Hi, I'd like us to build a small electric linear axis with its motor and controller on board, to replace the pneumatic slides that feed, press and position parts. Our dealers sell to machine builders who have no drive specialist. So it must work off the shelf: set up on the unit itself without a computer, and no control cabinet. It's a mid-priced product, so cost matters, but not ahead of accuracy. Plan on 4,000 a year.

It needs 400 mm of stroke and 40 N of push at 180 mm/s, up to speed in 0.05 s, and it has to come back to the same spot within ±0.02 mm. Payload is 2 kg in any attitude, centre of mass up to 15 mm above the table. The table should also take 300 N straight down and 150 N from the side at its top, and run for 4,000 km. Think 0 to 50 °C, IP40, 1.8 kg at most, and no more than 700 long, 50 wide and 90 mm high without cables.

It has to fit what customers already own. The body is 32 mm wide and clamped flat on a plate; our side clamps grip a groove 2 mm deep whose mouth runs from 3.3 to 5.9 mm above the base. Tool plates use four M3 on 35 x 22.5 mm and two 2 mm pins, 22.5 mm apart across the middle. Some customers will want their own motor, so keep to the NEMA 17 face. Load supply is 24 V, 3 A at most, on a 4-pole T-coded M12 plug, and an outside relay may cut it. Logic and IO-Link stay live on an 8-pole A-coded M12. We're an actuator builder with one small team that assembles by hand. We don't wind motors, and any mould or die has to pay at this volume.

The designer's answer:

## What the loads ask for

Lifting the payload vertically takes 2.1 kg × (9.8 + 3.6 m/s²) = 28 N, so the 40 N push governs. The 300 N on the table goes straight into the guide. The hard case is 150 N from the side at the table's top, because it rolls the carriage about a guide that lies deep in a 32 mm body.

## Layout

| Choice | Taken | Alternative | Why it loses |
|---|---|---|---|
| Drive | Ball screw | Toothed belt on a 15 mm pulley | 40 N × 7.5 mm = 0.30 Nm, against 0.051 Nm with the screw; it would need a reducer |
| Lead | 8 mm, 1,350 rpm | 4 mm, 2,700 rpm | Much the same torque once the rotor's acceleration is added, but at twice the speed, where a stepper is weakest |
| Motor | In line, 611 mm overall | Beside the body | 32 + 42 = 74 mm wide; 50 is allowed |
| Controller | On the motor, 81 mm high | Behind the motor | Fits at 676 mm, but takes 65 mm more of every customer's machine |
| Slot cover | Steel strip | Bellows | Folded to an eighth of the stroke, they need 50 mm at each end; 89 mm is spare |

## Torque and screw

The push needs 40 N × 8 mm / 2π = 0.051 Nm. The rotor (102 g, 25.8 mm) has ½ × 0.102 × 0.0129² = 8.5 × 10⁻⁶ kg m² and the screw about 1.5 × 10⁻⁶; bringing both to 1,350 rpm in 0.05 s adds 0.028 Nm. That makes 0.079 Nm before losses. At a typical gap shear stress of 10 kPa, the 25.8 x 30 mm rotor gives about 0.31 Nm at standstill. What is left at 1,350 rpm has to be measured.

Under load a 50-tooth stepper can lag by up to a full step, 8 / 200 = 0.04 mm, too much for ±0.02 mm. An encoder magnet on the shaft's rear end therefore closes the loop.

The 8 mm screw has a 6.6 mm root and 481 mm between bearings. On simple supports it whirls at about 3,400 rpm (π/2L² × d/4 × √(E/ρ)), well above its running speed.

## A guide low in a narrow body

One size 7 rail with a long block lies on the profile's floor. Two 17 mm blocks side by side would need 34 mm, and the room inside is 24.8. A size 9 block is 10 mm high and would reach 0.8 mm into the ball nut.

The block is rated 1,310 N for 100 km, so for 4,000 km it bears 1,310 × (100/4,000)^⅓ = 383 N. The guide's centre is 31.4 mm below the table:

- Side load: 150 N × 31.4 mm = 4.7 Nm of roll. The block bears 9 Nm at rest but only about 1.4 Nm running, which is 45 N at the table, or 40 N once the side force itself is counted. The rail tips about its edge, so the two M2 screws under the block each pull up to 150 × 34.7 / 3.5 / 2 = 740 N, close to their preload. Running under 150 N, the guide would last only about 4,000 × (40 / 150)³ = 76 km. The full 4,000 km needs a wider guide, and so a body wider than 32 mm; release waits for the buyer's answer: does this load act while the table travels, for how many kilometres, and may the body then outgrow the 32 mm that customers' machines are built for?
- Payload with the axis on its side: 19.6 N × 46.4 mm = 0.91 Nm of roll.
- Payload lifted vertically: the screw pushes 12.9 mm above the guide's centre, so 27 N × 33.5 mm = 0.90 Nm of pitch, against 1.2 Nm.
- Push at the table's top: 40 N × 18.5 mm = 0.74 Nm of pitch.

The two halves of the table are joined by a bridge under the strip. With 150 N on each half it sees about 150 × 6.25 / 15 mm³ = 63 MPa beside the access holes for the block's screws. Even doubled by the holes' notches, 126 MPa stays below the 160 MPa or so at which A380 yields; fatigue is to be tested.

## Closing the slot

A stainless strip, 16 x 0.1 mm, lies over the 10 mm slot on magnetic strips. The carriage lifts it 4.3 mm in one long wave, with a crest of 80 mm radius and feet of 48 mm. The tightest bend gives 190,000 × 0.1 / (2 × 48) = 200 MPa. It passes 0.9 mm above the bridge. The aluminium body grows more than the strip and pulls the wave flatter when hot; at 50 °C I estimate 0.4 mm left and 330 MPa, to be tested.

## Ends, bearings and stops

Two angular contact bearings, 6 x 15 x 5 mm, hold the screw in the drive cap. A 685 bearing floats in the far cap with 0.5 mm to its bore's floor; over 30 K the body outgrows the screw by 0.17 mm. Two dowels set each cap, so the bearing seats line up with the rail and the screws only clamp.

A polyurethane ring in each cap stops the carriage and serves for referencing. The 400 mm is the full distance between these rings, with no overtravel.

## Coupling and motor

A 16 mm jaw coupling runs in a closed housing, so its jaws are bevelled to find each other unseen. Four radial set screws press on the flank of a V-groove in the cap's spigot and pull the housing home. The front shield carries the NEMA 17 face. Motor screws and tie screws share its four threads from opposite sides: each enters 4 mm of the 9, which leaves 1 mm between their tips.

## Controller and wiring

The power board hangs in a metal lid. The M12 shells are pressed into the lid, so cable pull and nut torque don't reach the solder joints. The stepper driver's heat goes through a soft pad into the lid. The logic board is screwed into the frame below, and a stacking connector joins the two as the lid closes. Three keys and seventeen lamps are to replace the computer. Load and logic supplies are separate, so a relay can cut the motor alone.

Five motor wires and one encoder lead rise through the frame's floor with their plugs on. None of them runs outside or to the carriage.

## Materials and processes at 4,000 a year

| Pieces | Material | Process | What it asks of the shape |
|---|---|---|---|
| Profile | 6063-T6 | Extruded, milled, anodised | Constant section with grooves and screw channels |
| Caps, carriage, coupling housing, front shield, rear housing, lid | Aluminium A380 | Die-cast; seats machined | Draft, rounded inside corners, 0.4 mm stock on seats |
| Carriage cover, strip deflectors | Acetal | Moulded | Draft; a smooth crest for the strip |
| Controller frame; key retainer; light guides and lens; baffle; stop pads | PC-ABS V0; PBT-GF30; PC; PA6; TPU | Moulded | Even walls, draft |
| Keypad | Silicone | Pressed | Three keys on one mat |
| Cover strip | Stainless 301 | Slit strip, sheared | Flat when free |
| Strip clamps; rear cover; encoder shield | Stainless 304; 5052-H32; galvanised DX51D | Laser-cut | Flat |
| Bearing ring; spacer and motor shaft; magnet holder | 11SMnPb30; stainless 303; brass C360 | Turned | Round, few set-ups |
| Gaskets | NBR, foam | Laser-cut | Narrow webs |
| Three boards | FR4 | Placed, reflowed | Cut round posts and bosses |

Bought: ball screw and nut, rail and block, bearings, coupling, wound stator, rotor core, magnets, plugs, connectors and screws.

## Assembly and service

1. Screw the rail down against its shoulder, slide the carriage on, pass the screw through it and fasten the nut.
2. Lay the strip over the carriage and fit the cover.
3. Fit the drive cap and its bearings. A key in the screw's far end holds it while the lock nut is tightened. Fit the far cap, then clamp the strip.
4. Build motor and controller as one unit with the coupling housing, push it onto the spigot and tighten four set screws.

The same four screws release the whole drive for exchange. The strip comes out once its clamps and the carriage cover are off.

## Check against the brief

| Target | Verdict |
|---|---|
| 400 mm stroke | Not shown: exactly 400 mm from stop to stop leaves nothing for tolerances or for halting clear of the rings; profile, rail, screw and strip must be lengthened |
| 40 N at 180 mm/s, up to speed in 0.05 s | To be tested: motor torque at speed |
| ±0.02 mm | To be tested |
| 2 kg in any attitude | Missed upright: the guide bears it, but without a brake it can sink when the load supply is cut; see the first weak spot |
| 300 N down | Met by the guide over the table's middle: 383 N for 4,000 km; the bridge's fatigue to be tested |
| 150 N from the side | At rest within the block's rating, the rail's screws to be tested; missed running, about 40 N |
| 4,000 km | Met by the guide, one load at a time and without the full side load; screw and strip to be tested |
| 700 x 50 x 90 mm | Met without the brake: 611 x 42.3 x 81.1; its length and the overtravel are still to be added |
| 1.8 kg | 1.61 kg so far; to be checked once the brake is chosen |
| Clamps, tool plate, NEMA 17, M12 plugs | Met: groove 2 mm deep, mouth 3.3 to 5.9 mm above the base; M3 on 35 x 22.5 mm, 2 mm pins 22.5 mm apart; 31 mm bolt square, 22 mm pilot; 4-pole T-coded and 8-pole A-coded. Another motor's shaft may stand out 20 mm at most, so the common 24 mm one must be shortened |
| 24 V, 3 A; logic and IO-Link live with the load supply cut | To be tested; the supplies are separate |
| 0 to 50 °C, IP40 | To be tested |
| Set-up without a computer | To be tested: keys and lamps are there, their software and IO-Link's must still be written |
| Mid price | Not costed; whether seven casting dies and the moulds pay at 4,000 a year, and whether one team can assemble that many, has to be worked out |

Weak spots, all still open:

- There is no brake and the screw back-drives, so a vertical load can sink when the load supply is cut. Before release the axis must get a spring-applied brake that closes whenever that supply is lost, within the 89 mm and 0.19 kg still spare, less what the overtravel takes. Holding alone takes 2.1 kg × 9.8 m/s² × 8 mm / 2π = 0.026 Nm at the screw, and stopping a moving load takes more. The brake's torque, its place on the shaft, its wires and its share of the 3 A have to be worked out. The model doesn't have this brake yet, and it still has the size 7 guide in the 32 mm body.
- The motor reaches 1.15 mm below the body's base, so the mounting plate must end before it. The buyer has to say whether customers' plates do; if not, the screw's axis must sit higher above the base.
- The strip's clearance is smallest when hot. If it touches the bridge at 50 °C, its wave needs more slack.
- For its full life the guide bears 300 N down, the payload in any attitude or a 40 N push at the table, but no two of them at once. Which of them coincide is a question for the buyer; a wider guide is the remedy.

design.py (build123d, millimetres) builds the pieces and their assembly, and ends with product, the parts list, where each made piece names the folder of its shop programs. Its other words: bodies: what moves as one, the first standing still; joins: how the copies of a body hold; joints: a tree, each at 0 in the pose drawn; stops: copies that meet at the end of a range; couples: gears, screws, belts and cables; cables: drawn only; order: each copy with the way it comes from, and how far; show: about six seconds of the product at work; stands: false if it is held, hung or bolted down; mounted: what a wall, door or bench holds; bends: pressed aside as the other moves; carries: the load of its use; yearly: how many are made in a year; spec: the ratings, loads, sizes and flows of such a product; drives: what moves each axis; tools: tool points with their payload; unit: two parts of one bought reducer or screw. Part 1 of 3:

FILE: design.py
"""Ball screw linear axis, size 32, 400 mm stroke, with a stepper motor and its controller in line."""
import math
from functools import cache

from build123d import *

# x runs along the screw, away from the motor. Pieces round the screw have their origin on its axis.

STROKE, LEAD = 400, 8
CAST_DRAFT, CORE_DRAFT, CAST_R, STOCK = 0.5, 1.5, 0.8, 0.4  # die castings: draft outside and inside, inside corners, stock
LEAD_IN, BEARING_FIT, SOFT_FIT = 0.3, 0.006, 0.4  # chamfers; oversize of bearing journals, and of rubber in its seat
PITCH = {1.6: 0.35, 2: 0.4, 2.5: 0.45, 3: 0.5, 5: 0.8}
CLEARANCE = {2: 2.4, 2.5: 2.9, 3: 3.4}

# Profile
PROFILE_L, PROFILE_W = STROKE + 90, 32
BASE_Z = -20
TOP_Z = BASE_Z + PROFILE_W
SEAT_W, SEAT_Z = 16.8, 11.6  # the strip's seat
SLOT_W = 10  # under the strip
TOP_GROOVE = (9.8, 12.4, 1.6)  # from y, to y, depth
SIDE_GROOVES, SIDE_GROOVE_DEPTH = ((-16.7, -14.1), (-1, 4)), 2  # from z, to z
SIGHT_LINES = (-10.9, 5.6)
PORT_Y, PORT_Z, PORT_GAP, PORT_THREAD = 13, (-12, 8), 1.1, 8  # screw channels
CAP_SCREWS = [(side * PORT_Y, z) for side in (-1, 1) for z in PORT_Z]
ROOM_W, FLOOR_Z = 24.8, -16.2  # inside of the profile
DOWELS, DOWEL_D, DOWEL_L, DOWEL_OUT = [(-11.4, -17.2), (11.4, -17.2)], 2, 6, 2.5  # they set each cap's bearing seat over the rail
MAGNET_STRIP_Y, MAGNET_STRIP, MAGNET_GROOVE = 7, (2, 1), (2.3, 1.1)

# Guide: miniature rail of size 7 with a long block, MR7ML: 1310 N for 100 km, 2440 N and 9 N m of roll at rest
RAIL_W, RAIL_H, RAIL_PITCH, RAIL_HOLES, RAIL_GRIP = 7, 4.7, 15, 31, 2.5
RAIL_L, RAIL_SEAT = RAIL_HOLES * RAIL_PITCH, (-RAIL_W / 2, RAIL_W / 2 + 0.2)  # rail and block both bear on shoulders at their -y side
RAIL_SCREWS = [PROFILE_L / 2 + RAIL_PITCH * (i - (RAIL_HOLES - 1) / 2) for i in range(RAIL_HOLES)]
BLOCK_L, BLOCK_W, BLOCK_H, BLOCK_THREAD = 31.2, 17, 8, 2.5
BLOCK_SCREWS = [(x, y) for x in (-6.5, 6.5) for y in (-6, 6)]
BLOCK_Z = FLOOR_Z + BLOCK_H

# Carriage
HOME_X = 47.5
TABLE_L, TABLE_W, TABLE_Z, TABLE_UNDER = 45, 26.6, 18.5, 12.6
PAD_Y, PAD_W = 11.25, 4.1
TABLE_SCREWS = [(x, side * PAD_Y) for x in (-17.5, 17.5) for side in (-1, 1)]
COVER_SCREWS, PAD_GAP = [(-6.5, 11.4), (6.5, -11.4)], 6.6
LUG_L, LUG_Y, LUG_Z, LUG_H, LUG_PITCH = 21.6, 14.6, 14.2, 3, 18  # seats for a switch lug
TABLE_THREAD, TABLE_PIN_DEPTH = 4.3, 4.5  # blind, so that no screw or pin reaches the profile
BRIDGE_L, BRIDGE_Z, BRIDGE_R, SHELF_Z, WEB_T = 24, 15, 65, 12.1, 5  # under the strip
SHOULDER_L, SHOULDER_W, SHOULDER_H = 18, 1.8, 1.6  # for the guide block's reference side
BODY_L, WINDOW_L, NUT_BOSS_D, TAIL_BOSS_D, FOOT_Z = 60, 19, 18, 14, -5.2
ACCESS_D, PEG_X, PEG_D, PEG_L = 4.2, 14.3, 2, 2.5
SENSOR_X, SENSOR_Y, SENSOR_D, SENSOR_T = 19, 11, 4, 2  # magnets for proximity switches
COVER_L, COVER_W, COVER_Z, COVER_T, NOSE_W = 59, 29.6, 18, 1.25, 18.6
CEILING_Z = COVER_Z - COVER_T

# Cover strip
STRIP_W, STRIP_L = 16, PROFILE_L - 1
STRIP_T, STRIP_RISE, CREST_R, STRIP_R = 0.1, 4.3, 80, 48  # one long wave: its crest spans the bridge on the deflectors, its feet bend tighter
STRIP_TURN = math.degrees(math.acos(1 - STRIP_RISE / (CREST_R + STRIP_R + STRIP_T)))
CLAMP_L, CLAMP_T, CLAMP_SINK, BAR_GAP = 4, 1.2, 2.2, 0.3

# Ball screw 8 x 8 and its bearings
SCREW_D, JOURNAL_D, SHAFT_D = 8, 6, 5
NECK_D, NECK_L = 6.4, 1  # the floating bearing's shoulder lies under the tracks' root, so that the nut passes it
NUT_D, NUT_L, NUT_FLANGE_T, NUT_SCREW_Y = 14, 20, 3.5, 9.3
FIXED_D, FIXED_W, FIXED_X = 15, 5, 3  # two angular contact bearings; x of their shoulder
FIXED_END = FIXED_X - 2 * FIXED_W
SPACER_D, SPACER_L, LOCK_NUT_T = 8.4, 2, 3
RING_D, RING_PITCH, RING_L, RING_NOSE, RING_BORE, RING_SLOT = 18, 1, 6.5, 2, 12.4, (2, 1.5)
FLOAT_D, FLOAT_W, FLOAT_X = 11, 5, -6  # floating bearing; x from the far cap's joint
PAD_D, PAD_BORE, PAD_SEAT, PAD_PROUD = 13.8, FLOAT_D + SOFT_FIT + 0.2, 2.5, 3.5  # stop pads; once pressed in, they still pass over the floating bearing
KEY_SOCKET = (2.5, 3)  # in the far end: a hexagon key holds the screw while its lock nut is tightened

# Caps
CAP_W, CAP_TOP, CAP_BOTTOM = 30.2, 15.6, -19.7
DRIVE_CAP_T, FAR_CAP_T = 10.5, 4.5
TONGUE_W, TONGUE_L, TONGUE_Z, TONGUE_T, TONGUE_ARC = 18.4, 4.5, 16.3, 3, (1.7, 3.7)
STRIP_SCREW_X, STRIP_SCREW_Y, STRIP_SCREW_L, CONE_TIP_D = 2.1, 4.5, 4, 0.5
ANVIL_RAMP = 1  # leads the anvil in under the strip
LAND_Y, LAND_Z, RELIEF = 10.7, -16.3, 0.1  # the joint is milled outside these, and cast back within them
NOTCH_W, DRIVE_NOTCH, FAR_NOTCH = 6.2, 3.2, 2.8
SPIGOT_D, SPIGOT_L, GROOVE_D, GROOVE_W = 25, 6.5, 22.4, (2.2, 4.8)
SET_SCREW_X, SET_SCREW_TIP = 3.6, GROOVE_D / 2 + 0.2
GROOVE_X = SET_SCREW_X - 0.16  # the screws bear on the outer flank and draw the housing home
DRIVE_BOSS_D, FAR_BOSS_D, THROAT_D = 19, 17, 11.5
DRIVE_BOSS_L = HOME_X - BODY_L / 2 - NUT_FLANGE_T - PAD_PROUD
FAR_BOSS_L = PROFILE_L - STROKE - HOME_X - BODY_L / 2 - PAD_PROUD
CAP_POCKETS, CAP_POCKET_DEPTH = [(0, -14.2, 17, 6), (11.4, -2, 3, 11), (-11.4, -2, 3, 11)], 8  # y, z, size
AIR_PORT_Z = -12  # M5, for sealing air
AIR_BOSS = (7.5, 1)

# Coupling and its housing
HOUSING_L, HOUSING_W, HOUSING_CORNER, FLANGE_T, FLANGE_R = 40.5, 30.8, 4.4, 6, 1
SET_SCREW_TURNS = [-15 + 90 * i for i in range(4)]
HUB_D, HUB_L, JAW_L, JAW_ANGLE, JAW_GAP, HUB_X = 16, 8, 6.5, 50, 1, -15.5
SHAFT_FLAT, HUB_SEAT, SPIDER_PLAY = 0.5, HUB_L - 0.2, 0.5  # D-shafts, as NEMA 17; each hub stops at the end of its flat
HUB_SCREW = (4, 5.1, 2)  # x, y and the z of its head's seat
MOTOR_HUB_X = HUB_X - 2 * HUB_L - JAW_L - JAW_GAP

# Motor; its face is NEMA 17
MOTOR_W, MOTOR_CORNER, PILOT_D, PILOT_L, BOLT_SQUARE = 42.3, 3.6, 22, 2, 31
BOLTS = [(y * BOLT_SQUARE / 2, z * BOLT_SQUARE / 2) for y in (-1, 1) for z in (-1, 1)]
SHIELD_L, STACK_L, REAR_L, REAR_COVER_T, EAR_L = 9, 30, 24.5, 1.5, 2
STACK_W, STACK_D = 41.8, 50
REAR_SCREWS = [(y, z) for y in (-18, 18) for z in (-11, 11)]
BORE_D, ROTOR_D, ROTOR_SEAT_D, TEETH, COIL_HEAD, COIL_ROOM_D = 26, 25.8, 7, 50, 4, 38
BEARING_D, BEARING_W, BEARING_HUB_D, FRONT_SEAT, REAR_SEAT, WAVE_T = 16, 5, 21, 0.5, 7.5, 0.7  # 625
KNURL_D, KNURL_X, ROTOR_COLLAR_D = ROTOR_SEAT_D + 0.08, (-21, -11), 8.4  # the knurl that drives the shaft, and the rotor's stop
BULKHEAD = (7, 11)  # the rear housing's wall, from the stack; it keeps the tie screws' tips off the motor screws'
ENCODER_ROOM, ENCODER_AT, ENCODER_SCREW_Y = (31, 33), 17, 11
ENCODER_BOARD, ENCODER_PLUG = (29, -8, 13), (3.5, 10.5)  # width, from z, to z; y and z of its socket
HOLDER_D, HOLDER_L, HOLDER_AT, MAGNET_D, MAGNET_T, MAGNET_AT = 8, 7, REAR_SEAT, 6, 2.5, 12.2  # the holder stops on the rear bearing
SHIELD_PLATE = (26, 0.5)
LEAD_Y, LEAD_X, LEAD_NOTCH, LEAD_R = -2.6, -3.2, (4.7, 7.4), 1.5  # the stator's leads lie in a notch that is open to the stack
GROMMET, GROMMET_T = (5.5, 9), 1.4  # it lies on a ledge round that notch, under the gasket
WIRE_WINDOW, WIRE_WINDOW_AT, WINDOW_DEPTH = (8, 12.6, 3), 15, 5.5  # for the encoder's lead: size and corner radius
FRAME_SCREWS = [(x, side * y) for x, y in ((-5, 11), (-20, 10)) for side in (-1, 1)]
AXIS_Z = MOTOR_W / 2
MOTOR_X = -DRIVE_CAP_T - HOUSING_L
STACK_X = MOTOR_X - SHIELD_L
REAR_X = STACK_X - STACK_L
SHAFT_OUT = MOTOR_HUB_X + HUB_SEAT - MOTOR_X
SHAFT_IN = MOTOR_X - REAR_X + MAGNET_AT - 0.2
SHOULDERS = (FRONT_SEAT + BEARING_W, MOTOR_X - REAR_X + REAR_SEAT - BEARING_W)

# Controller
BOX_X, BOX_L, BOX_W, BOX_R, WALL = -84, 65, 42.3, 2, 2
GASKET_T, SQUEEZE, FRAME_GAP, LIP_W = 1, 0.25, 0.5, 0.8
FOAM_T, FOAM_GAP, MOTOR_GASKET_W = 1.5, 1, 32  # the gasket on the motor
FOOT_D, SLEEVE_D, SLEEVE_BORE = 6, 3.8, 2.7  # brass sleeves in the frame's feet bear the screws' force
FLOOR_WINDOW, FLOOR_WINDOW_AT = (17.3, 12.6), 10.35  # both leads pass it with their plugs on
GASKET_GAP = GASKET_T - SQUEEZE
LID_Z, FRAME_DRAFT, FRAME_FLOOR = 14.9, 2, 2.3
LID_H, PLATEAU_H, PLATEAU_R, PLATEAU_SLOPE, PLATEAU_BLEND = 6, 12.2, 12.7, 25, 7
LID_SCREWS = [(x * (BOX_L / 2 - 3), y * (BOX_W / 2 - 3)) for x in (-1, 1) for y in (-1, 1)]
CORNER_R, RECESS_D, RECESS_DEPTH, PILOT_HOLE, LID_THREAD = 2.7, 5.4, 2.1, 1.8, 9.2
PLUG_X, PLUG_Y, PLUG_H, PLUG_TURN, PLUG_FLANGE_D, SEAL_D = -19.7, 11.25, 11.2, 180, 14, 15.6  # the keys point to the rear
PLUG_LIP_T, SEAL_BORE, SEAL_CORD, SEAL_DEPTH = 0.5, 13, 1.5, 2.3  # the flange keeps the O-ring in its recess
SHELL_D, SHELL_BORE, SHELL_GRIP, SHELL_FIT, COLLAR_Z, CARRIER_FOOT = 11.5, 9, 4.5, 0.03, 8.2, (10, 1.2)  # knurled seat in the lid
# Contacts as seen on the male face, by their angle from the key, in the order of their numbers.
POWER_CIRCLE, POWER_ANGLES = 5.8, (45, 135, 225, 315)  # M12 T-coded, EN 61076-2-111
LOGIC_CIRCLE, LOGIC_ANGLES = 5.5, (-33, 33, 90, 135, 180, 225, 270)  # M12 A-coded, EN 61076-2-101: the key between 1 and 2, 5 opposite it, 8 in the middle
POWER_PINS = [tuple(Vector(POWER_CIRCLE / 2, 0).rotate(Axis.Z, PLUG_TURN + a))[:2] for a in POWER_ANGLES]
LOGIC_PINS = [tuple(Vector(LOGIC_CIRCLE / 2, 0).rotate(Axis.Z, PLUG_TURN + a))[:2] for a in LOGIC_ANGLES] + [(0, 0)]
POWER_CONTACT_D, LOGIC_CONTACT_D, T_KEY, A_KEY = 1.5, 0.8, ((0.7, 2.6), (2, 1)), ((1, 1.3),)
POWER_PIN_D, LOGIC_PIN_D = 1, 0.7  # solder tails
LAMPS, LAMP_D = [(26.3 - 5 * i, 13.2) for i in range(6)], 3.2
BAR_X, BAR_Y, BAR_W, BAR_STEP, BAR_LAMPS = 13.3, 17.2, 2, 2, 10
KEYS, KEY_Z, KEY_SIZE, KEY_R = (21.5, 11, 0.5), 7.2, (8.4, 8), 1.2
STATUS_X, STATUS_D = -12.5, 2
KEY_MAT_T, KEY_SKIN, KEY_PROUD, KEY_MAT_L = 0.8, 0.9, 0.2, KEYS[0] - KEYS[2] + KEY_SIZE[0] + 1.2
RETAINER_Y, RETAINER_LAP, GROOVE_WALL = 15.65, 1.3, 1.2  # the back of the plate that holds the keypad in, and its groove
PLUNGER, PLUNGER_RISE = (3, 2.2), 0.4
SWITCH_Y, RIB_END, RIB_Y = RETAINER_Y - 2.4, -26.9, 5.5
BOARD_T, LOGIC_Z = 1.6, 4.8  # boards and what is on them
POWER_Z = LID_Z - BOARD_T  # the power board is screwed into the lid, the logic board into the frame
LOGIC_SCREWS, POWER_SCREWS = [(-7, -15), (-4.2, 9.8), (26, -7), (26, 7)], [(-8, -14), (-8, 14), (26, -7), (26, 7)]
BOARD_HOLE_D, INSERT_D, INSERT_L, LID_BOSS_D = 2.4, 3, 3, 4.8
POSTS, POST_D, POST_Z, POST_HOLE_D = [(4, -15.3), (26.5, 0)], 3, 18, 3.1  # they place the logic board, and lead the lid's board onto it
LOGIC_BOARD, POWER_BOARD = (-14.5, 29.5, 35.8), (-29.9, 29.9, 37.4)  # from x, to x, width
STACKER, STACKER_SIZE, STACKER_SOCKET_H = (-1.5, -3.87), (19.7, 3.4), 4.5
DRIVER, HEAT_PAD, HEAT_PAD_T, HEAT_GAP = (7.5, -1.96), (12, 12), 2, 1.5  # the driver's heat goes through the board and a pad into the lid
MOTOR_SOCKET, ENCODER_SOCKET = (-11.2, LEAD_Y), (-12, 9.8)
PIPE_Z, PIPE_W, TIE_T, BAFFLE_Z = 0.9, 1.1, 1.1, 0.6  # each lamp has a light pipe of its own
FRAME_Z = AXIS_Z + MOTOR_W / 2 + FRAME_GAP
FRAME_H = LID_Z - GASKET_GAP
ON_FRAME = REAR_X - BOX_X  # the rear housing's origin, seen from the frame's

DOWN, UP, AHEAD, BACK = (0, 0, -1), (0, 0, 1), (1, 0, 0), (-1, 0, 0)


def ahead(x):
    """A sketch plane across the screw that looks along +x."""
    return Plane.YZ.offset(x)


def back(x):
    """A sketch plane across the screw that looks along -x."""
    return Plane((x, 0, 0), x_dir=(0, -1, 0), z_dir=BACK)


def below(z):
    return Plane((0, 0, z), x_dir=AHEAD, z_dir=DOWN)


def slant(length, angle):
    return length * math.tan(math.radians(angle))


def turned(points, mode=Mode.ADD, axis=Axis.X):
    """Revolves a half section: (x, radius) about X, or (radius, z) about Z. A third number rounds that corner."""
    with BuildSketch(Plane.XY if axis == Axis.X else Plane.XZ) as half:
        Polygon(*(p[:2] for p in points), align=None)
        for p in points:
            if len(p) == 3:
                fillet(half.vertices().sort_by_distance((*p[:2], 0))[0], p[2])
    revolve(half.sketch, axis, mode=mode)


def prism(plane, size, length, at=((0, 0),), r=0, taper=0, mode=Mode.ADD, both=False):
    """Extrudes a circle (size is its diameter) or a rectangle with corner radius r, at each place."""
    with BuildSketch(plane) as outline:
        with Locations(*at):
            if not isinstance(size, tuple):
                Circle(size / 2)
            elif r:
                RectangleRounded(*size, r)
            else:
                Rectangle(*size)
    extrude(outline.sketch, length, taper=taper, mode=mode, both=both)


def cored(plane, size, depth, at, r, taper):
    """Cuts a cast pocket, with draft and a rounded floor."""
    with BuildPart() as core:
        prism(plane, size, depth, at, r=r, taper=taper)
        fillet(core.edges().group_by(Axis(plane.origin, plane.z_dir))[-1], CAST_R)
    add(core.part, mode=Mode.SUBTRACT)


def hole(at, along, d, depth, **more):
    return dict(at=at, along=along, d=d, depth=depth, **more)


def tapped(at, along, size, length):
    """A tapped hole, drilled two pitches deeper than its thread."""
    return hole(at, along, round(size - PITCH[size], 2), length + 2 * PITCH[size], tap=size, tap_depth=length)


def drill(holes):
    """Cuts drilled holes, each with its point and its thread, reamed size or countersink."""
    tools = []
    for h in holes:
        r, depth = h["d"] / 2, h["depth"]
        wide, to = h.get("tap", h.get("ream", h["d"])) / 2, h.get("tap_depth", depth)
        sink = h.get("countersink", 2 * wide) / 2
        points = [(0, 0), (0, sink), (sink - wide, wide), (to, wide), (to, r), (depth, r), (depth + (0 if h.get("flat") else 0.6 * r), 0)]
        with BuildPart(mode=Mode.PRIVATE) as tool:
            turned(list(dict.fromkeys(points)))
        tools.append(Plane(h["at"], z_dir=h["along"]).location * Rot(0, -90, 0) * tool.part)
    add(tools, mode=Mode.SUBTRACT)


# ---------------------------------------------------------------- profile and strip

def profile_section(stock=0):
    """stock: what the extrusion has on the rail's seat."""
    side, inner, groove_y = PROFILE_W / 2, ROOM_W / 2, PROFILE_W / 2 - SIDE_GROOVE_DEPTH
    half = [(side, BASE_Z)]
    for (low, high), line in zip(SIDE_GROOVES, SIGHT_LINES):
        half += [(side, low), (groove_y, low - 0.6), (groove_y, high - 0.4), (side, high)]  # dovetail for the mounting clamps
        half += [(side, line - 0.4), (side - 0.25, line), (side, line + 0.4)]
    y0, y1, deep = TOP_GROOVE
    m0, m1, bed = MAGNET_STRIP_Y - MAGNET_GROOVE[0] / 2, MAGNET_STRIP_Y + MAGNET_GROOVE[0] / 2, SEAT_Z - MAGNET_GROOVE[1]
    half += [(side, TOP_Z), (y1, TOP_Z), (y1, TOP_Z - deep), (y0, TOP_Z - deep), (y0, TOP_Z), (SEAT_W / 2, TOP_Z), (SEAT_W / 2, SEAT_Z)]
    half += [(m1, SEAT_Z), (m1, bed), (m0, bed), (m0, SEAT_Z), (SLOT_W / 2, SEAT_Z)]
    half += [(SLOT_W / 2, 9.2), (9, 9.2), (11, PORT_Z[1] + 1), (11, PORT_Z[1] - 1.8), (inner, PORT_Z[1] - 3), (inner, PORT_Z[0] + 3)]
    half += [(11, PORT_Z[0] + 1.8), (11, -14.6), (9.2, -15.6), (8.6, BASE_Z + 2.2), (6, BASE_Z + 2.2), (5, FLOOR_Z + 0.7)]
    left, right = RAIL_SEAT[0] + stock, RAIL_SEAT[1] - stock
    seat = [(right, FLOOR_Z + 0.7), (right, FLOOR_Z + stock), (left, FLOOR_Z + stock), (left, FLOOR_Z + 0.7)]
    with BuildSketch() as section:
        Polygon(*half, *seat, *[(-y, z) for y, z in reversed(half)], align=None)
        corners = section.vertices().filter_by(lambda v: abs(abs(v.X) - side) < 1e-6 and round(v.Y, 6) in (BASE_Z, TOP_Z))
        fillet(corners, 0.8)
        fillet(section.vertices().filter_by(lambda v: abs(abs(v.X) - groove_y) < 1e-6 or abs(v.Y - TOP_Z + deep) < 1e-6), 0.5)
        with Locations(*CAP_SCREWS):
            Circle((2.5 - PITCH[2.5]) / 2, mode=Mode.SUBTRACT)
        with Locations(*[(0, z) for z in PORT_Z]):
            Rectangle(2 * PORT_Y, PORT_GAP, mode=Mode.SUBTRACT)
    return section.sketch


PROFILE_ENDS = ((0, AHEAD), (PROFILE_L, BACK))
PROFILE_END_HOLES = [*(tapped((x, y, z), way, 2.5, PORT_THREAD) for x, way in PROFILE_ENDS for y, z in CAP_SCREWS),
                     *(hole((x, y, z), way, DOWEL_D - 0.2, DOWEL_L - DOWEL_OUT + 0.5, ream=DOWEL_D - 0.02) for x, way in PROFILE_ENDS for y, z in DOWELS)]
PROFILE_RAIL_HOLES = [tapped((x, 0, BASE_Z), UP, 2, FLOOR_Z - BASE_Z + 2 * PITCH[2]) for x in RAIL_SCREWS]


def make_profile():
    with BuildPart() as profile:
        extrude(Plane.YZ * profile_section(), PROFILE_L)
        drill(PROFILE_END_HOLES + PROFILE_RAIL_HOLES)
    return profile.part


def make_magnet_strip():
    with BuildPart() as strip:
        prism(ahead(0), MAGNET_STRIP, PROFILE_L - 1, [(0, MAGNET_STRIP[1] / 2)])
    return strip.part


def strip_side(lift):
    """The strip's underside (lift 0) or top, from the carriage's middle to where it lies on the profile again."""
    crest = (0, SEAT_Z + STRIP_RISE + lift)
    with BuildLine() as side:
        over = JernArc(crest, (1, 0), CREST_R + lift, -STRIP_TURN)
        JernArc(over @ 1, over % 1, STRIP_R + STRIP_T - lift, STRIP_TURN)
    return side.line


def make_cover_strip():
    """Origin under the carriage's middle. It is a flat band, which the carriage lifts as it passes."""
    start = (PROFILE_L - STRIP_L) / 2 - HOME_X
    with BuildPart() as strip:
        with BuildSketch(Plane.XZ):
            with BuildLine():
                for lift in (0, STRIP_T):
                    wave = strip_side(lift)
                    add(wave)
                    mirror(wave, Plane.YZ)
                    foot = wave.bounding_box().max.X
                    Line((start, SEAT_Z + lift), (-foot, SEAT_Z + lift))
                    Line((foot, SEAT_Z + lift), (start + STRIP_L, SEAT_Z + lift))
                for x in (start, start + STRIP_L):
                    Line((x, SEAT_Z), (x, SEAT_Z + STRIP_T))
            make_face()
        extrude(amount=STRIP_W / 2, both=True)
    return strip.part


CLAMP_HOLES = [hole((0, y, CLAMP_T), DOWN, 1.2, CLAMP_T + 0.5, countersink=CLAMP_SINK) for y in (-STRIP_SCREW_Y, STRIP_SCREW_Y)]


def make_strip_clamp():
    """The set screws' cones centre it, and keep it in when they are slackened."""
    with BuildPart() as clamp:
        prism(Plane.XY, (CLAMP_L, STRIP_W), CLAMP_T, r=0.6)
        drill(CLAMP_HOLES)
    return clamp.part


# ---------------------------------------------------------------- caps

def joint_lands(over=0):
    """The milling stock on a cap's joint: both sides and the bottom."""
    with BuildPart() as lands:
        prism(ahead(0), (CAP_W + over, CAP_TOP - CAP_BOTTOM + over), STOCK, [(0, (CAP_TOP + CAP_BOTTOM) / 2)], r=0.6)
        prism(ahead(0), (2 * LAND_Y, 40), STOCK, [(0, LAND_Z + 20)], mode=Mode.SUBTRACT)
    return lands.part


def cap_plate(thick, boss_d, boss_l):
    """What both caps share. The joint is at x = 0; boss and tongue reach into and over the profile."""
    with BuildPart() as plate:
        prism(back(0), (CAP_W, CAP_TOP - CAP_BOTTOM), thick, [(0, (CAP_TOP + CAP_BOTTOM) / 2)], r=0.6, taper=CAST_DRAFT)
        prism(back(0), (2 * LAND_Y, CAP_TOP - 2 - LAND_Z), RELIEF, [(0, (CAP_TOP - 2 + LAND_Z) / 2)], mode=Mode.SUBTRACT)
        add(joint_lands())
        turned([(-1, 0), (-1, boss_d / 2 + 0.6), (-RELIEF, boss_d / 2 + 0.6), (-RELIEF, boss_d / 2, 0.5), (boss_l, boss_d / 2 - slant(boss_l, CORE_DRAFT)), (boss_l, 0)])
        with BuildPart() as anvil:  # under the strip
            prism(ahead(-RELIEF), (SLOT_W - 0.4, 4.6), RELIEF + TONGUE_L + ANVIL_RAMP, [(0, SEAT_Z - 2.3)], taper=CAST_DRAFT)
            chamfer(anvil.faces().sort_by(Axis.X)[-1].edges().sort_by(Axis.Z)[-1], ANVIL_RAMP)
        with BuildPart():
            prism(ahead(0), (TONGUE_W, TONGUE_T), TONGUE_L, [(0, TONGUE_Z - TONGUE_T / 2)], taper=CAST_DRAFT, both=True)
            with BuildSketch():
                with BuildLine():
                    side, middle = TONGUE_ARC
                    ThreePointArc((-side, -TONGUE_W / 2 - 0.1), (-middle, 0), (-side, TONGUE_W / 2 + 0.1))
                    Polyline((-side, TONGUE_W / 2 + 0.1), (TONGUE_L + 1, TONGUE_W), (TONGUE_L + 1, -TONGUE_W), (-side, -TONGUE_W / 2 - 0.1))
                make_face()
            extrude(amount=2 * TONGUE_Z, mode=Mode.INTERSECT)
        turned([(boss_l, 0), (boss_l, PAD_D / 2 + LEAD_IN), (boss_l - LEAD_IN, PAD_D / 2), (boss_l - PAD_SEAT, PAD_D / 2), (boss_l - PAD_SEAT, 0)], Mode.SUBTRACT)
    return plate.part


def cap_notches(x):
    """Seats for the screw heads, open to the sides, from x outward."""
    for y, z in CAP_SCREWS:
        prism(back(x), (3 * NOTCH_W, NOTCH_W - 0.1), 12, [(y + math.copysign(NOTCH_W, y), z)], r=NOTCH_W / 2 - 0.2, taper=-1, mode=Mode.SUBTRACT)


def cap_holes(grip):
    return [*(hole((0, y, z), BACK, CLEARANCE[2.5], grip + 0.3) for y, z in CAP_SCREWS),
            *(hole((0, y, z), BACK, DOWEL_D - 0.2, DOWEL_OUT + 0.5, ream=DOWEL_D + 0.01) for y, z in DOWELS),
            *(hole((STRIP_SCREW_X, y, TONGUE_Z), DOWN, 2.05, TONGUE_T + 0.95, tap=2.5, tap_depth=TONGUE_T + 0.9) for y in (-STRIP_SCREW_Y, STRIP_SCREW_Y))]


DRIVE_CAP_HOLES = cap_holes(DRIVE_CAP_T - DRIVE_NOTCH)
FAR_CAP_HOLES = cap_holes(FAR_CAP_T - FAR_NOTCH) + [tapped((-FAR_CAP_T, 0, AIR_PORT_Z), AHEAD, 5, FAR_CAP_T + AIR_BOSS[1] + 2 * PITCH[5])]
SPIGOT_END = -DRIVE_CAP_T - SPIGOT_L
RING_THREAD_END, RING_SHOULDER = FIXED_END - RING_NOSE + 0.5, FIXED_END + 0.3


@cache
def drive_cap_casting():
    with BuildPart() as cap:
        add(cap_plate(DRIVE_CAP_T + STOCK, DRIVE_BOSS_D, DRIVE_BOSS_L))
        prism(back(-DRIVE_CAP_T), SPIGOT_D + 3 * STOCK, SPIGOT_L, taper=1)
        cap_notches(DRIVE_NOTCH - DRIVE_CAP_T)
        core, seat = (RING_D - RING_PITCH) / 2 - STOCK, FIXED_D / 2 - STOCK
        turned([(SPIGOT_END, 0), (SPIGOT_END, core + 0.1), (RING_SHOULDER - STOCK, core - 0.15), (RING_SHOULDER - STOCK, seat + 0.1),
                (FIXED_X - STOCK, seat - 0.15), (FIXED_X - STOCK, THROAT_D / 2), (DRIVE_BOSS_L, THROAT_D / 2 + 0.4), (DRIVE_BOSS_L, 0)], Mode.SUBTRACT)
        for y, z, w, h in CAP_POCKETS:
            cored(back(STOCK), (w, h), CAP_POCKET_DEPTH + STOCK, [(y, z)], 1.4, 3)
    return cap.part


def make_drive_cap():
    r, middle, (floor, mouth) = SPIGOT_D / 2 - 0.01, -DRIVE_CAP_T - GROOVE_X, GROOVE_W
    core = (RING_D - RING_PITCH) / 2
    with BuildPart() as cap:
        add(drive_cap_casting())
        add(joint_lands(1), mode=Mode.SUBTRACT)
        turned([(SPIGOT_END, 30), (SPIGOT_END, r - LEAD_IN), (SPIGOT_END + LEAD_IN, r), (middle - mouth / 2, r), (middle - floor / 2, GROOVE_D / 2),
                (middle + floor / 2, GROOVE_D / 2), (middle + mouth / 2, r), (-DRIVE_CAP_T, r), (-DRIVE_CAP_T, 30)], Mode.SUBTRACT)
        turned([(SPIGOT_END, 0), (SPIGOT_END, RING_D / 2), (RING_THREAD_END, RING_D / 2), (RING_THREAD_END, core), (RING_SHOULDER, core),
                (RING_SHOULDER, FIXED_D / 2 + LEAD_IN), (RING_SHOULDER + LEAD_IN, FIXED_D / 2), (FIXED_X, FIXED_D / 2), (FIXED_X, 0)], Mode.SUBTRACT)
        drill(DRIVE_CAP_HOLES)
    return cap.part


FLOAT_SEAT = -FLOAT_X - FLOAT_W - 0.5  # floor of the floating bearing's bore


@cache
def far_cap_casting():
    with BuildPart() as cap:
        add(cap_plate(FAR_CAP_T, FAR_BOSS_D, FAR_BOSS_L))
        prism(ahead(-RELIEF), AIR_BOSS[0], AIR_BOSS[1] + RELIEF, [(0, AIR_PORT_Z)], taper=5)
        cap_notches(FAR_NOTCH - FAR_CAP_T)
        seat = FLOAT_D / 2 - STOCK
        turned([(FAR_BOSS_L, 0), (FAR_BOSS_L, seat + 0.15), (FLOAT_SEAT + STOCK, seat - 0.05), (FLOAT_SEAT + STOCK, 4.2), (-1.5, 4.1, CAST_R), (-1.5, 0)], Mode.SUBTRACT)
    return cap.part


def make_far_cap():
    mouth = FAR_BOSS_L - PAD_SEAT
    with BuildPart() as cap:
        add(far_cap_casting())
        add(joint_lands(1), mode=Mode.SUBTRACT)
        turned([(mouth, 0), (mouth, FLOAT_D / 2 + LEAD_IN), (mouth - LEAD_IN, FLOAT_D / 2), (FLOAT_SEAT, FLOAT_D / 2), (FLOAT_SEAT, 0)], Mode.SUBTRACT)
        drill(FAR_CAP_HOLES)
    return cap.part


def make_stop_pad():
    r, length = (PAD_D + SOFT_FIT) / 2, PAD_SEAT + PAD_PROUD
    with BuildPart() as pad:
        turned([(0, PAD_BORE / 2 + 0.1), (0, r - 0.4), (0.4, r), (PAD_SEAT, r), (PAD_SEAT + 0.5, r - 0.2), (length, r - 0.3), (length, PAD_BORE / 2)])
    return pad.part


def make_bearing_ring():
    """Origin at the face that bears on the outer rings."""
    r, nose = RING_D / 2, FIXED_D / 2 - 0.1
    with BuildPart() as ring:
        turned([(0, RING_BORE / 2), (0, nose), (-RING_NOSE, nose), (-RING_NOSE, r - 0.6), (-RING_NOSE - 0.6, r), (-RING_L + 0.6, r),
                (-RING_L, r - 0.6), (-RING_L, RING_BORE / 2)])
        prism(ahead(-RING_L), (RING_SLOT[0], 2 * RING_D), RING_SLOT[1], mode=Mode.SUBTRACT)
    return ring.part


def make_bearing_spacer():
    with BuildPart() as spacer:
        prism(ahead(0), SPACER_D, SPACER_L)
        prism(ahead(0), JOURNAL_D + 0.1, SPACER_L, mode=Mode.SUBTRACT)
    return spacer.part


# ---------------------------------------------------------------- carriage

NUT_FACE = -BODY_L / 2
CARRIAGE_TOP_HOLES = [*(hole((x, y, TABLE_Z), DOWN, 2.5, TABLE_THREAD + 0.8, tap=3, tap_depth=TABLE_THREAD, flat=True) for x, y in TABLE_SCREWS),
                      *(tapped((x, y, CEILING_Z), DOWN, 2, 5) for x, y in COVER_SCREWS),
                      *(hole((0, y, TABLE_Z), DOWN, 1.8, TABLE_PIN_DEPTH, ream=2) for y in (-PAD_Y, PAD_Y)),
                      *(hole((x, 0, SHELF_Z), DOWN, PEG_D, PEG_L + 0.5) for x in (-PEG_X, PEG_X)),
                      *(hole((x, y, BRIDGE_Z), DOWN, ACCESS_D, BRIDGE_Z - FOOT_Z, flat=True) for x, y in BLOCK_SCREWS)]
CARRIAGE_SEAT_HOLES = [hole((x, y, BLOCK_Z), UP, CLEARANCE[2], FOOT_Z - BLOCK_Z + 0.8) for x, y in BLOCK_SCREWS]
CARRIAGE_NUT_HOLES = [tapped((NUT_FACE, y, 0), AHEAD, 2.5, 5.5) for y in (-NUT_SCREW_Y, NUT_SCREW_Y)]
CARRIAGE_LUG_HOLES = [tapped((x, side * LUG_Y, LUG_Z), (0, -side, 0), 1.6, 3.2) for x in (-LUG_PITCH / 2, LUG_PITCH / 2) for side in (-1, 1)]
NUT_BORE_END = 0.5 - WINDOW_L / 2


@cache
def strip_channel():
    """The strip's way between the table's two wings."""
    with BuildPart() as channel:
        prism(Plane.XY.offset(CEILING_Z - 0.2), (TABLE_L + 4, 2 * PAD_Y - PAD_W), 10, taper=-1)
        prism(Plane.XY.offset(SHELF_Z), (TABLE_L + 4, STRIP_W + 0.7), 5, taper=-1)
        with BuildPart(mode=Mode.SUBTRACT):  # the bridge between them, crowned under the strip's wave
            prism(Plane.XY.offset(SHELF_Z), (BRIDGE_L, TABLE_W), BRIDGE_Z - SHELF_Z + 1, taper=1)
            prism(Plane.XZ, 2 * BRIDGE_R, TABLE_W, [(0, BRIDGE_Z - BRIDGE_R)], both=True, mode=Mode.INTERSECT)
    return channel.part


def nut_core():
    """The nut's bore as it is cast."""
    with BuildPart() as core:
        turned([(NUT_FACE - STOCK, 0), (NUT_FACE - STOCK, NUT_D / 2 - 0.2), (NUT_BORE_END, NUT_D / 2 - 0.48), (NUT_BORE_END, 0)])
    return core.part


def tail_bore():
    """Where the screw leaves the carriage."""
    with BuildPart() as bore:
        turned([(WINDOW_L / 2, 0), (WINDOW_L / 2, SCREW_D / 2 + 0.5), (BODY_L / 2, SCREW_D / 2 + 0.9), (BODY_L / 2, 0)])
    return bore.part


@cache
def carriage_casting():
    """Parted at y = 0, and under the foot at its shoulder; slides form the two bores and the strip's channel."""
    top, end, window = TABLE_Z + STOCK, NUT_FACE - STOCK, WINDOW_L / 2
    with BuildPart() as body:
        prism(Plane.XZ, (TABLE_L + 0.2, top - TABLE_UNDER), TABLE_W / 2, [(0, (top + TABLE_UNDER) / 2)], taper=CAST_DRAFT, both=True)
        prism(Plane.XZ, (LUG_L, LUG_H), LUG_Y, [(0, LUG_Z + 0.1)], r=0.8, taper=CAST_DRAFT, both=True)
        prism(Plane.XZ, (BRIDGE_L + 2, 1), STRIP_W / 2, [(0, SHELF_Z + 0.55)], taper=CAST_DRAFT, both=True)
        with BuildSketch(Plane.XZ):
            Polygon((-26, 5), (26, 5), (26, 8), (15, TABLE_UNDER + 1), (-15, TABLE_UNDER + 1), (-26, 8), align=None)
            Rectangle(WINDOW_L + 1, NUT_D + 0.6, mode=Mode.SUBTRACT)
        extrude(amount=WEB_T / 2, both=True)
        turned([(end, 0), (end, NUT_BOSS_D / 2), (-window - 0.5, NUT_BOSS_D / 2), (-window, 0)])
        turned([(window, 0), (window + 0.4, TAIL_BOSS_D / 2), (BODY_L / 2, TAIL_BOSS_D / 2), (BODY_L / 2, 0)])
        prism(Plane.XZ, (BLOCK_L - 3, FOOT_Z - BLOCK_Z + 2 * STOCK), BLOCK_W / 2, [(0, (FOOT_Z + BLOCK_Z) / 2)], taper=1, both=True)
        step = Plane.XZ.offset(BLOCK_W / 2 - STOCK)
        prism(step, (SHOULDER_L, SHOULDER_H + 2.4), SHOULDER_W + STOCK, [(0, BLOCK_Z + (2.4 - SHOULDER_H) / 2)], taper=1)
        prism(step.reverse(), (SHOULDER_L, 2), BLOCK_W - 1, [(0, -(BLOCK_Z + 0.3))], taper=1)
        prism(Plane.XZ, (9, 5.6), NUT_SCREW_Y + 2.5, [(end + 4.5, 0)], r=1, taper=CAST_DRAFT, both=True)
        prism(Plane.XZ, SENSOR_D + 3, SENSOR_Y, [(SENSOR_X, 0)], taper=1, both=True)
        for side in (-1, 1):
            prism(Plane((SENSOR_X, side * SENSOR_Y, 0), z_dir=(0, -side, 0)), SENSOR_D + 0.25, SENSOR_T, mode=Mode.SUBTRACT)
        add([nut_core(), tail_bore(), strip_channel()], mode=Mode.SUBTRACT)
    return body.part


def make_carriage():
    with BuildPart() as body:
        add(carriage_casting())
        split(bisect_by=Plane.XY.offset(TABLE_Z), keep=Keep.BOTTOM)
        prism(Plane.XY.offset(BLOCK_Z), (2 * BODY_L, 2 * BLOCK_W), -5, [(0, BLOCK_W / 2)], mode=Mode.SUBTRACT)
        split(bisect_by=ahead(NUT_FACE))
        prism(Plane.XY.offset(CEILING_Z), (PAD_GAP, 8), 3, COVER_SCREWS, mode=Mode.SUBTRACT)
        turned([(NUT_FACE, 0), (NUT_FACE, NUT_D / 2 + LEAD_IN), (NUT_FACE + LEAD_IN, NUT_D / 2), (NUT_BORE_END, NUT_D / 2), (NUT_BORE_END, 0)], Mode.SUBTRACT)
        drill(CARRIAGE_TOP_HOLES + CARRIAGE_SEAT_HOLES + CARRIAGE_NUT_HOLES + CARRIAGE_LUG_HOLES)
    return body.part


def cover_shell(inset, top):
    """The cover's outside, or with an inset the room in it."""
    x, y, nose = COVER_L / 2 - inset, COVER_W / 2 - inset, NOSE_W / 2 - inset
    quarter = [(x, nose), (x - 1.1, nose + 0.3), (x - 3 + inset / 4, y)]
    half = quarter + [(-a, b) for a, b in reversed(quarter)]
    with BuildPart() as shell:
        with BuildSketch(Plane.XY.offset(TABLE_UNDER)):
            Polygon(*half, *[(-a, -b) for a, b in half], align=None)
        extrude(amount=top - TABLE_UNDER, taper=0.7)
        with BuildSketch(Plane.XZ):
            with BuildLine():
                arc = TangentArc((TABLE_L / 2 + 0.5, top), (COVER_L / 2 + 0.5, top - 1.5), tangent=(1, 0))
                Polyline(arc @ 1, (COVER_L / 2 + 0.5, top + 1), (TABLE_L / 2 + 0.5, top + 1), arc @ 0)
            make_face()
            mirror(about=Plane.YZ)
        extrude(amount=NOSE_W / 2 + 0.15 + inset, both=True, mode=Mode.SUBTRACT)
    return shell.part


def make_carriage_cover():
    with BuildPart() as cover:
        add(cover_shell(0, COVER_Z))
        add(cover_shell(COVER_T, CEILING_Z), mode=Mode.SUBTRACT)
        with BuildSketch(Plane.XY.offset(CEILING_Z - 1)):  # windows for the table's four pads
            with Locations((0, PAD_Y), (0, -PAD_Y)):
                Rectangle(TABLE_L + 0.4, PAD_W + 0.3)
            with Locations(*COVER_SCREWS):
                Rectangle(PAD_GAP - 0.4, 8, mode=Mode.SUBTRACT)
        extrude(amount=3, mode=Mode.SUBTRACT)
        prism(Plane.XZ, (LUG_L + 0.6, 2 * LUG_H + 0.8), COVER_W, [(0, LUG_Z - LUG_H / 2)], r=1, both=True, mode=Mode.SUBTRACT)
        bar = COVER_L / 2 - COVER_T / 2  # bars that lay the strip back on its seat
        prism(below(TABLE_UNDER), (COVER_T - 0.2, STRIP_W - 1), TABLE_UNDER - SEAT_Z - STRIP_T - BAR_GAP, [(-bar, 0), (bar, 0)], taper=5)
        drill([hole((x, y, COVER_Z), DOWN, 2.2, 2, countersink=4) for x, y in COVER_SCREWS])
    return cover.part


def make_strip_deflector():
    """In the carriage's coordinates, at its +x end"""
    start = BRIDGE_L / 2 + 0.1
    end = 2 * PEG_X - start
    with BuildPart() as deflector:
        prism(Plane.XY.offset(SHELF_Z), (end - start, STRIP_W + 0.4), 5, [((start + end) / 2, 0)], r=0.5, taper=1)
        prism(Plane.XZ, 2 * CREST_R, STRIP_W, [(0, SEAT_Z + STRIP_RISE - CREST_R)], both=True, mode=Mode.INTERSECT)
        prism(below(SHELF_Z), PEG_D + 0.1, PEG_L, [(PEG_X, 0)])
        chamfer(deflector.edges().sort_by(Axis.Z)[0], LEAD_IN)
    return deflector.part


# ---------------------------------------------------------------- coupling housing and motor

def cut_square(plane, width, corner, r=0, higher=0):
    """A square with cut corners; higher: stock on its top side."""
    with BuildSketch(plane) as square:
        with Locations((0, higher / 2)):
            Rectangle(width, width + higher)
        chamfer(square.vertices(), corner)
        if r:
            fillet(square.vertices(), r)
    return square.sketch


def radial(turn, r):
    """The point at radius r, turned about x from straight up."""
    return Vector(0, 0, r).rotate(Axis.X, turn)


HOUSING_HOLES = [*(hole((-HOUSING_L, y, z), AHEAD, CLEARANCE[3], FLANGE_T + 0.3) for y, z in BOLTS),
                 *(tapped(tuple(radial(turn, 16) + Vector(-SET_SCREW_X, 0, 0)), tuple(radial(turn, -1)), 3, 4.7) for turn in SET_SCREW_TURNS)]
SOCKET_L, HOUSING_LIP = SPIGOT_L + 0.5, 4


@cache
def coupling_housing_casting():
    """Origin at the face that meets the drive cap."""
    end = -HOUSING_L - STOCK
    with BuildPart() as housing:
        extrude(cut_square(ahead(end), MOTOR_W, MOTOR_CORNER, 2), FLANGE_T + STOCK, taper=CAST_DRAFT)
        extrude(cut_square(ahead(FLANGE_T - HOUSING_L), HOUSING_W, HOUSING_CORNER, 1), HOUSING_L - FLANGE_T + STOCK, taper=CAST_DRAFT)
        fillet(housing.faces().filter_by(Plane.YZ).sort_by(Axis.X)[1].inner_wires()[0].edges(), 0.5)
        fillet(housing.faces().filter_by(Plane.YZ).sort_by(Axis.X)[1].outer_wire().edges(), FLANGE_R)
        wide, narrow = SPIGOT_D / 2 - STOCK, PILOT_D / 2 - STOCK
        turned([(STOCK, 0), (STOCK, wide + 0.15), (HOUSING_LIP - HOUSING_L, wide - 0.9, 0.5), (HOUSING_LIP - HOUSING_L, narrow - 0.05), (end, narrow + 0.1), (end, 0)], Mode.SUBTRACT)
    return housing.part


def make_coupling_housing():
    wide, narrow = SPIGOT_D / 2 + 0.01, PILOT_D / 2 + 0.01
    with BuildPart() as housing:
        add(coupling_housing_casting())
        split(bisect_by=back(0))
        split(bisect_by=ahead(-HOUSING_L))
        turned([(0, 0), (0, wide + LEAD_IN), (-LEAD_IN, wide), (-SOCKET_L, wide), (-SOCKET_L, narrow), (LEAD_IN - HOUSING_L, narrow),
                (-HOUSING_L, narrow + LEAD_IN), (-HOUSING_L, 0)], Mode.SUBTRACT)
        drill(HOUSING_HOLES)
    return housing.part

def shield_core(face, way, pocket, hub, seat):
    """Cored room of an end shield, from the stack's face at x = face, inward along way: register, coil room, bearing bore."""
    points = [(-EAR_L - 1, 0), (-EAR_L - 1, STACK_D / 2 - STOCK + 0.1), (-STOCK, STACK_D / 2 - STOCK), (-STOCK, COIL_ROOM_D / 2), (pocket, COIL_ROOM_D / 2 - 0.3, CAST_R),
              (pocket, BEARING_HUB_D / 2 + 0.2, CAST_R), (hub, BEARING_HUB_D / 2), (hub, BEARING_D / 2 - STOCK + 0.1), (seat - STOCK, BEARING_D / 2 - STOCK - 0.1),
              (seat - STOCK, 5.6), (seat + 3.1, 5.5), (seat + 3.1, 0)]
    turned([(face + way * x, *rest) for x, *rest in points], Mode.SUBTRACT)


def shield_seats(face, way, hub, seat):
    """The register for the stack and the bearing's bore, turned in one clamping."""
    register, bore = STACK_D / 2 + 0.02, BEARING_D / 2
    points = [(-EAR_L - 1, 0), (-EAR_L - 1, 30), (-EAR_L, 30), (-EAR_L, register + LEAD_IN), (LEAD_IN - EAR_L, register), (0, register), (0, bore + LEAD_IN),
              (hub, bore + LEAD_IN), (hub + LEAD_IN, bore), (seat, bore), (seat, 0)]
    turned([(face + way * x, r) for x, r in points], Mode.SUBTRACT)


FRONT_HUB, FRONT_BORE = SHIELD_L - FRONT_SEAT - BEARING_W - 0.5, SHIELD_L - FRONT_SEAT
REAR_HUB, REAR_BORE = REAR_SEAT - BEARING_W - 0.5, REAR_SEAT + WAVE_T
FRONT_SHIELD_HOLES = [tapped((0, y, z), BACK, 3, SHIELD_L + 2 * PITCH[3]) for y, z in BOLTS]


@cache
def front_shield_casting():
    """Origin at the motor's face."""
    with BuildPart() as shield:
        extrude(cut_square(back(STOCK), MOTOR_W, MOTOR_CORNER, 2), SHIELD_L + EAR_L + 2 * STOCK, taper=CAST_DRAFT)
        prism(ahead(STOCK), PILOT_D + 2.5 * STOCK, PILOT_L, taper=CORE_DRAFT)
        shield_core(-SHIELD_L, 1, COIL_HEAD + 1.5, FRONT_HUB, FRONT_BORE)
    return shield.part


def make_front_shield():
    r = PILOT_D / 2 - 0.01
    with BuildPart() as shield:
        add(front_shield_casting())
        shield_seats(-SHIELD_L, 1, FRONT_HUB, FRONT_BORE)
        turned([(0, 30), (0, r), (PILOT_L - LEAD_IN, r), (PILOT_L, r - LEAD_IN), (PILOT_L, 0), (5, 0), (5, 30)], Mode.SUBTRACT)
        drill(FRONT_SHIELD_HOLES)
    return shield.part


REAR_TOP_HOLES = [tapped((x, y, MOTOR_W / 2), DOWN, 2.5, 6.8) for x, y in FRAME_SCREWS]
REAR_END_HOLES = [*(tapped((-REAR_L, y, z), AHEAD, 2.5, 5.5) for y, z in REAR_SCREWS),
                  *(tapped((-ENCODER_AT, y, 0), AHEAD, 2, 4.5) for y in (-ENCODER_SCREW_Y, ENCODER_SCREW_Y)),
                  *(hole((0, y, z), BACK, CLEARANCE[3], BULKHEAD[1] + 0.3) for y, z in BOLTS)]


@cache
def rear_housing_casting():
    """Origin at the stack's rear face."""
    end, depth = -REAR_L - STOCK, REAR_L + STOCK - BULKHEAD[1]
    with BuildPart() as housing:
        extrude(cut_square(ahead(end), MOTOR_W, MOTOR_CORNER, 2, higher=0.5), REAR_L + EAR_L + 2 * STOCK, taper=CAST_DRAFT)
        cored(ahead(end), ENCODER_ROOM, depth, [(0, 0)], 2, CORE_DRAFT)
        prism(ahead(end), 6.3, depth, BOLTS, taper=1, mode=Mode.SUBTRACT)
        prism(back(-BULKHEAD[1]), 5.2, ENCODER_AT - BULKHEAD[1], [(-ENCODER_SCREW_Y, 0), (ENCODER_SCREW_Y, 0)], taper=CORE_DRAFT)
        shield_core(0, -1, BULKHEAD[0], REAR_HUB, REAR_BORE)
    return housing.part


def make_rear_housing():
    with BuildPart() as housing:
        add(rear_housing_casting())
        shield_seats(0, -1, REAR_HUB, REAR_BORE)
        split(bisect_by=ahead(-REAR_L))
        split(bisect_by=below(MOTOR_W / 2))
        prism(below(MOTOR_W / 2), WIRE_WINDOW[:2], WINDOW_DEPTH, [(-WIRE_WINDOW_AT, 0)], r=WIRE_WINDOW[2], mode=Mode.SUBTRACT)
        for (long, wide), deep in ((GROMMET, GROMMET_T), (LEAD_NOTCH, WINDOW_DEPTH)):
            prism(below(MOTOR_W / 2), (2 * long, wide), deep, [(0, -LEAD_Y)], r=LEAD_R, mode=Mode.SUBTRACT)
        drill(REAR_TOP_HOLES + REAR_END_HOLES)
    return housing.part


REAR_COVER_HOLES = [hole((y, z, REAR_COVER_T), DOWN, 2.7, REAR_COVER_T + 1, countersink=4.9) for y, z in REAR_SCREWS]


def make_rear_cover():
    with BuildPart() as cover:
        extrude(cut_square(Plane.XY, MOTOR_W, MOTOR_CORNER, 2), REAR_COVER_T)
        drill(REAR_COVER_HOLES)
    return cover.part


def make_encoder_shield():
    with BuildPart() as shield:
        prism(Plane.XY, SHIELD_PLATE[0], SHIELD_PLATE[1])
    return shield.part


def make_motor_shaft():
    """Origin at the motor's face. The rotor is centred on the ground seat, driven by the knurl and stopped by the collar"""
    r, journal, seat, collar, (front, rear) = SHAFT_D / 2, (SHAFT_D + BEARING_FIT) / 2, ROTOR_SEAT_D / 2 - 0.005, ROTOR_COLLAR_D / 2, SHOULDERS
    with BuildPart() as shaft:
        turned([(SHAFT_OUT, 0), (SHAFT_OUT, r - LEAD_IN), (SHAFT_OUT - LEAD_IN, r), (BEARING_W - front, r), (BEARING_W - front, journal), (-front, journal),
                (-front, collar - LEAD_IN), (-front - LEAD_IN, collar), (-SHIELD_L, collar), (-SHIELD_L, seat), (LEAD_IN - rear, seat), (-rear, seat - LEAD_IN), (-rear, journal),
                (-rear - BEARING_W, journal), (-rear - BEARING_W, r), (LEAD_IN - SHAFT_IN, r), (-SHAFT_IN, r - LEAD_IN), (-SHAFT_IN, 0)])
        prism(ahead(KNURL_X[0]), KNURL_D, KNURL_X[1] - KNURL_X[0])
        prism(back(SHAFT_OUT), (SHAFT_D, 2 * SHAFT_FLAT), HUB_SEAT, [(0, r)], mode=Mode.SUBTRACT)
    return shaft.part


HOLDER_STEP = MAGNET_AT - HOLDER_AT


def make_magnet_holder():
    shaft, magnet = SHAFT_D / 2 + 0.025, MAGNET_D / 2 + 0.05
    with BuildPart() as holder:
        turned([(0, shaft), (0, HOLDER_D / 2), (HOLDER_L, HOLDER_D / 2), (HOLDER_L, magnet + LEAD_IN), (HOLDER_L - LEAD_IN, magnet),
                (HOLDER_STEP, magnet), (HOLDER_STEP, shaft)])
    return holder.part


def make_stator_stack():
    """Origin at its front face. Eight poles of six teeth; the corners are turned for the shields' ears."""
    with BuildPart() as stack:
        with BuildSketch(back(0)):
            Rectangle(STACK_W, STACK_W)
            Circle(STACK_D / 2, mode=Mode.INTERSECT)
            RegularPolygon(18.2, 8, major_radius=False, rotation=22.5, mode=Mode.SUBTRACT)
            Circle(BORE_D / 2 + 1.3)
            with PolarLocations(16, 8):
                Rectangle(6, 4)
            Circle(BORE_D / 2, mode=Mode.SUBTRACT)
            with PolarLocations(BORE_D / 2 + 0.5, 8, 22.5):
                Rectangle(3, 1.4, mode=Mode.SUBTRACT)
            for pole in range(8):
                with PolarLocations(BORE_D / 2, 5, 45 * pole - 2 * 360 / TEETH, 5 * 360 / TEETH):
                    Rectangle(1.2, 0.9, mode=Mode.SUBTRACT)
            with Locations(*BOLTS):
                Circle(CLEARANCE[3] / 2, mode=Mode.SUBTRACT)
        extrude(amount=STACK_L)
        with BuildSketch(*[back(0.1 - x) for x in range(1, STACK_L)]):  # seams between the laminations
            Rectangle(STACK_W + 1, STACK_W + 1)
            with BuildSketch(mode=Mode.SUBTRACT):
                Rectangle(STACK_W - 0.2, STACK_W - 0.2)
                Circle(STACK_D / 2 - 0.1, mode=Mode.INTERSECT)
        extrude(amount=0.2, mode=Mode.SUBTRACT)
    return stack.part


def make_stator_coil():
    """The coil of the pole that points up"""
    with BuildPart() as coil:
        prism(Plane.XY.offset(BORE_D / 2 + 1.8), (STACK_L + 2 * COIL_HEAD - 0.6, 10.6), 2.8, [(-STACK_L / 2, 0)], r=3.5)
        prism(Plane.XY, (STACK_L, 4), 30, [(-STACK_L / 2, 0)], mode=Mode.SUBTRACT)
    return coil.part


def make_stator_former():
    """The nylon rim that keeps the coils' heads out of the bore."""
    with BuildPart() as former:
        prism(ahead(0), BORE_D + 3.6, COIL_HEAD)
        prism(ahead(0), BORE_D + 1.2, COIL_HEAD, mode=Mode.SUBTRACT)
    return former.part


def make_rotor():
    """Two toothed cups, half a tooth apart, with the magnet between them."""
    cup = STACK_L / 2 - 1.5
    with BuildPart() as rotor:
        for start, turn in ((0, 0), (cup - STACK_L, 180 / TEETH)):
            with BuildSketch(back(start)):
                Circle(ROTOR_D / 2)
                with PolarLocations(ROTOR_D / 2, TEETH, turn):
                    Rectangle(1.4, 0.9, mode=Mode.SUBTRACT)
            extrude(amount=cup)
        prism(back(0), ROTOR_D - 2.5, STACK_L)
        r = ROTOR_SEAT_D / 2
        turned([(0, 0), (0, r + LEAD_IN), (-LEAD_IN, r), (LEAD_IN - STACK_L, r), (-STACK_L, r + LEAD_IN), (-STACK_L, 0)], Mode.SUBTRACT)
    return rotor.part


def make_wave_washer():
    """Three waves, drawn 0.2 higher than their room, into the bearing that they preload."""
    thick, width, height = 0.2, 1.6, WAVE_T + 0.2
    with BuildPart() as washer:
        for start in (0, 180):
            for turn in range(start, start + 181, 15):
                x = thick / 2 + (height - thick) * (1 + math.cos(math.radians(3 * turn))) / 2
                with BuildSketch(Plane(radial(turn, (BEARING_D - 0.3 - width) / 2) + Vector(x, 0, 0), x_dir=AHEAD, z_dir=radial(turn + 90, 1))):
                    Rectangle(thick, width)
            loft(ruled=True)
    return washer.part


def make_encoder_board():
    """Its x is the housing's y, its y the housing's z; the parts look at the magnet."""
    width, low, high = ENCODER_BOARD
    with BuildPart() as board:
        prism(Plane.XY, (width, high - low), BOARD_T, [(0, (low + high) / 2)], r=2)
        prism(Plane.XY, 2.2, BOARD_T, [(-ENCODER_SCREW_Y, 0), (ENCODER_SCREW_Y, 0)], mode=Mode.SUBTRACT)
    return board.part


# ---------------------------------------------------------------- controller

def box_outline(plane, inset=0):
    with BuildSketch(plane) as outline:
        RectangleRounded(BOX_L - 2 * inset, BOX_W - 2 * inset, BOX_R if inset < 1 else 1)
    return outline.sketch


def key_wall(x=0):
    """On the outside of the frame's +y wall, at the keys' height, looking out."""
    return Plane((x, BOX_W / 2 - slant(LID_Z - KEY_Z, FRAME_DRAFT), KEY_Z), x_dir=AHEAD, z_dir=Vector(0, 1, 0).rotate(Axis.X, -FRAME_DRAFT))


FEET = [(x + ON_FRAME, y) for x, y in FRAME_SCREWS]
RETAINER_TOP = POWER_Z - 0.3
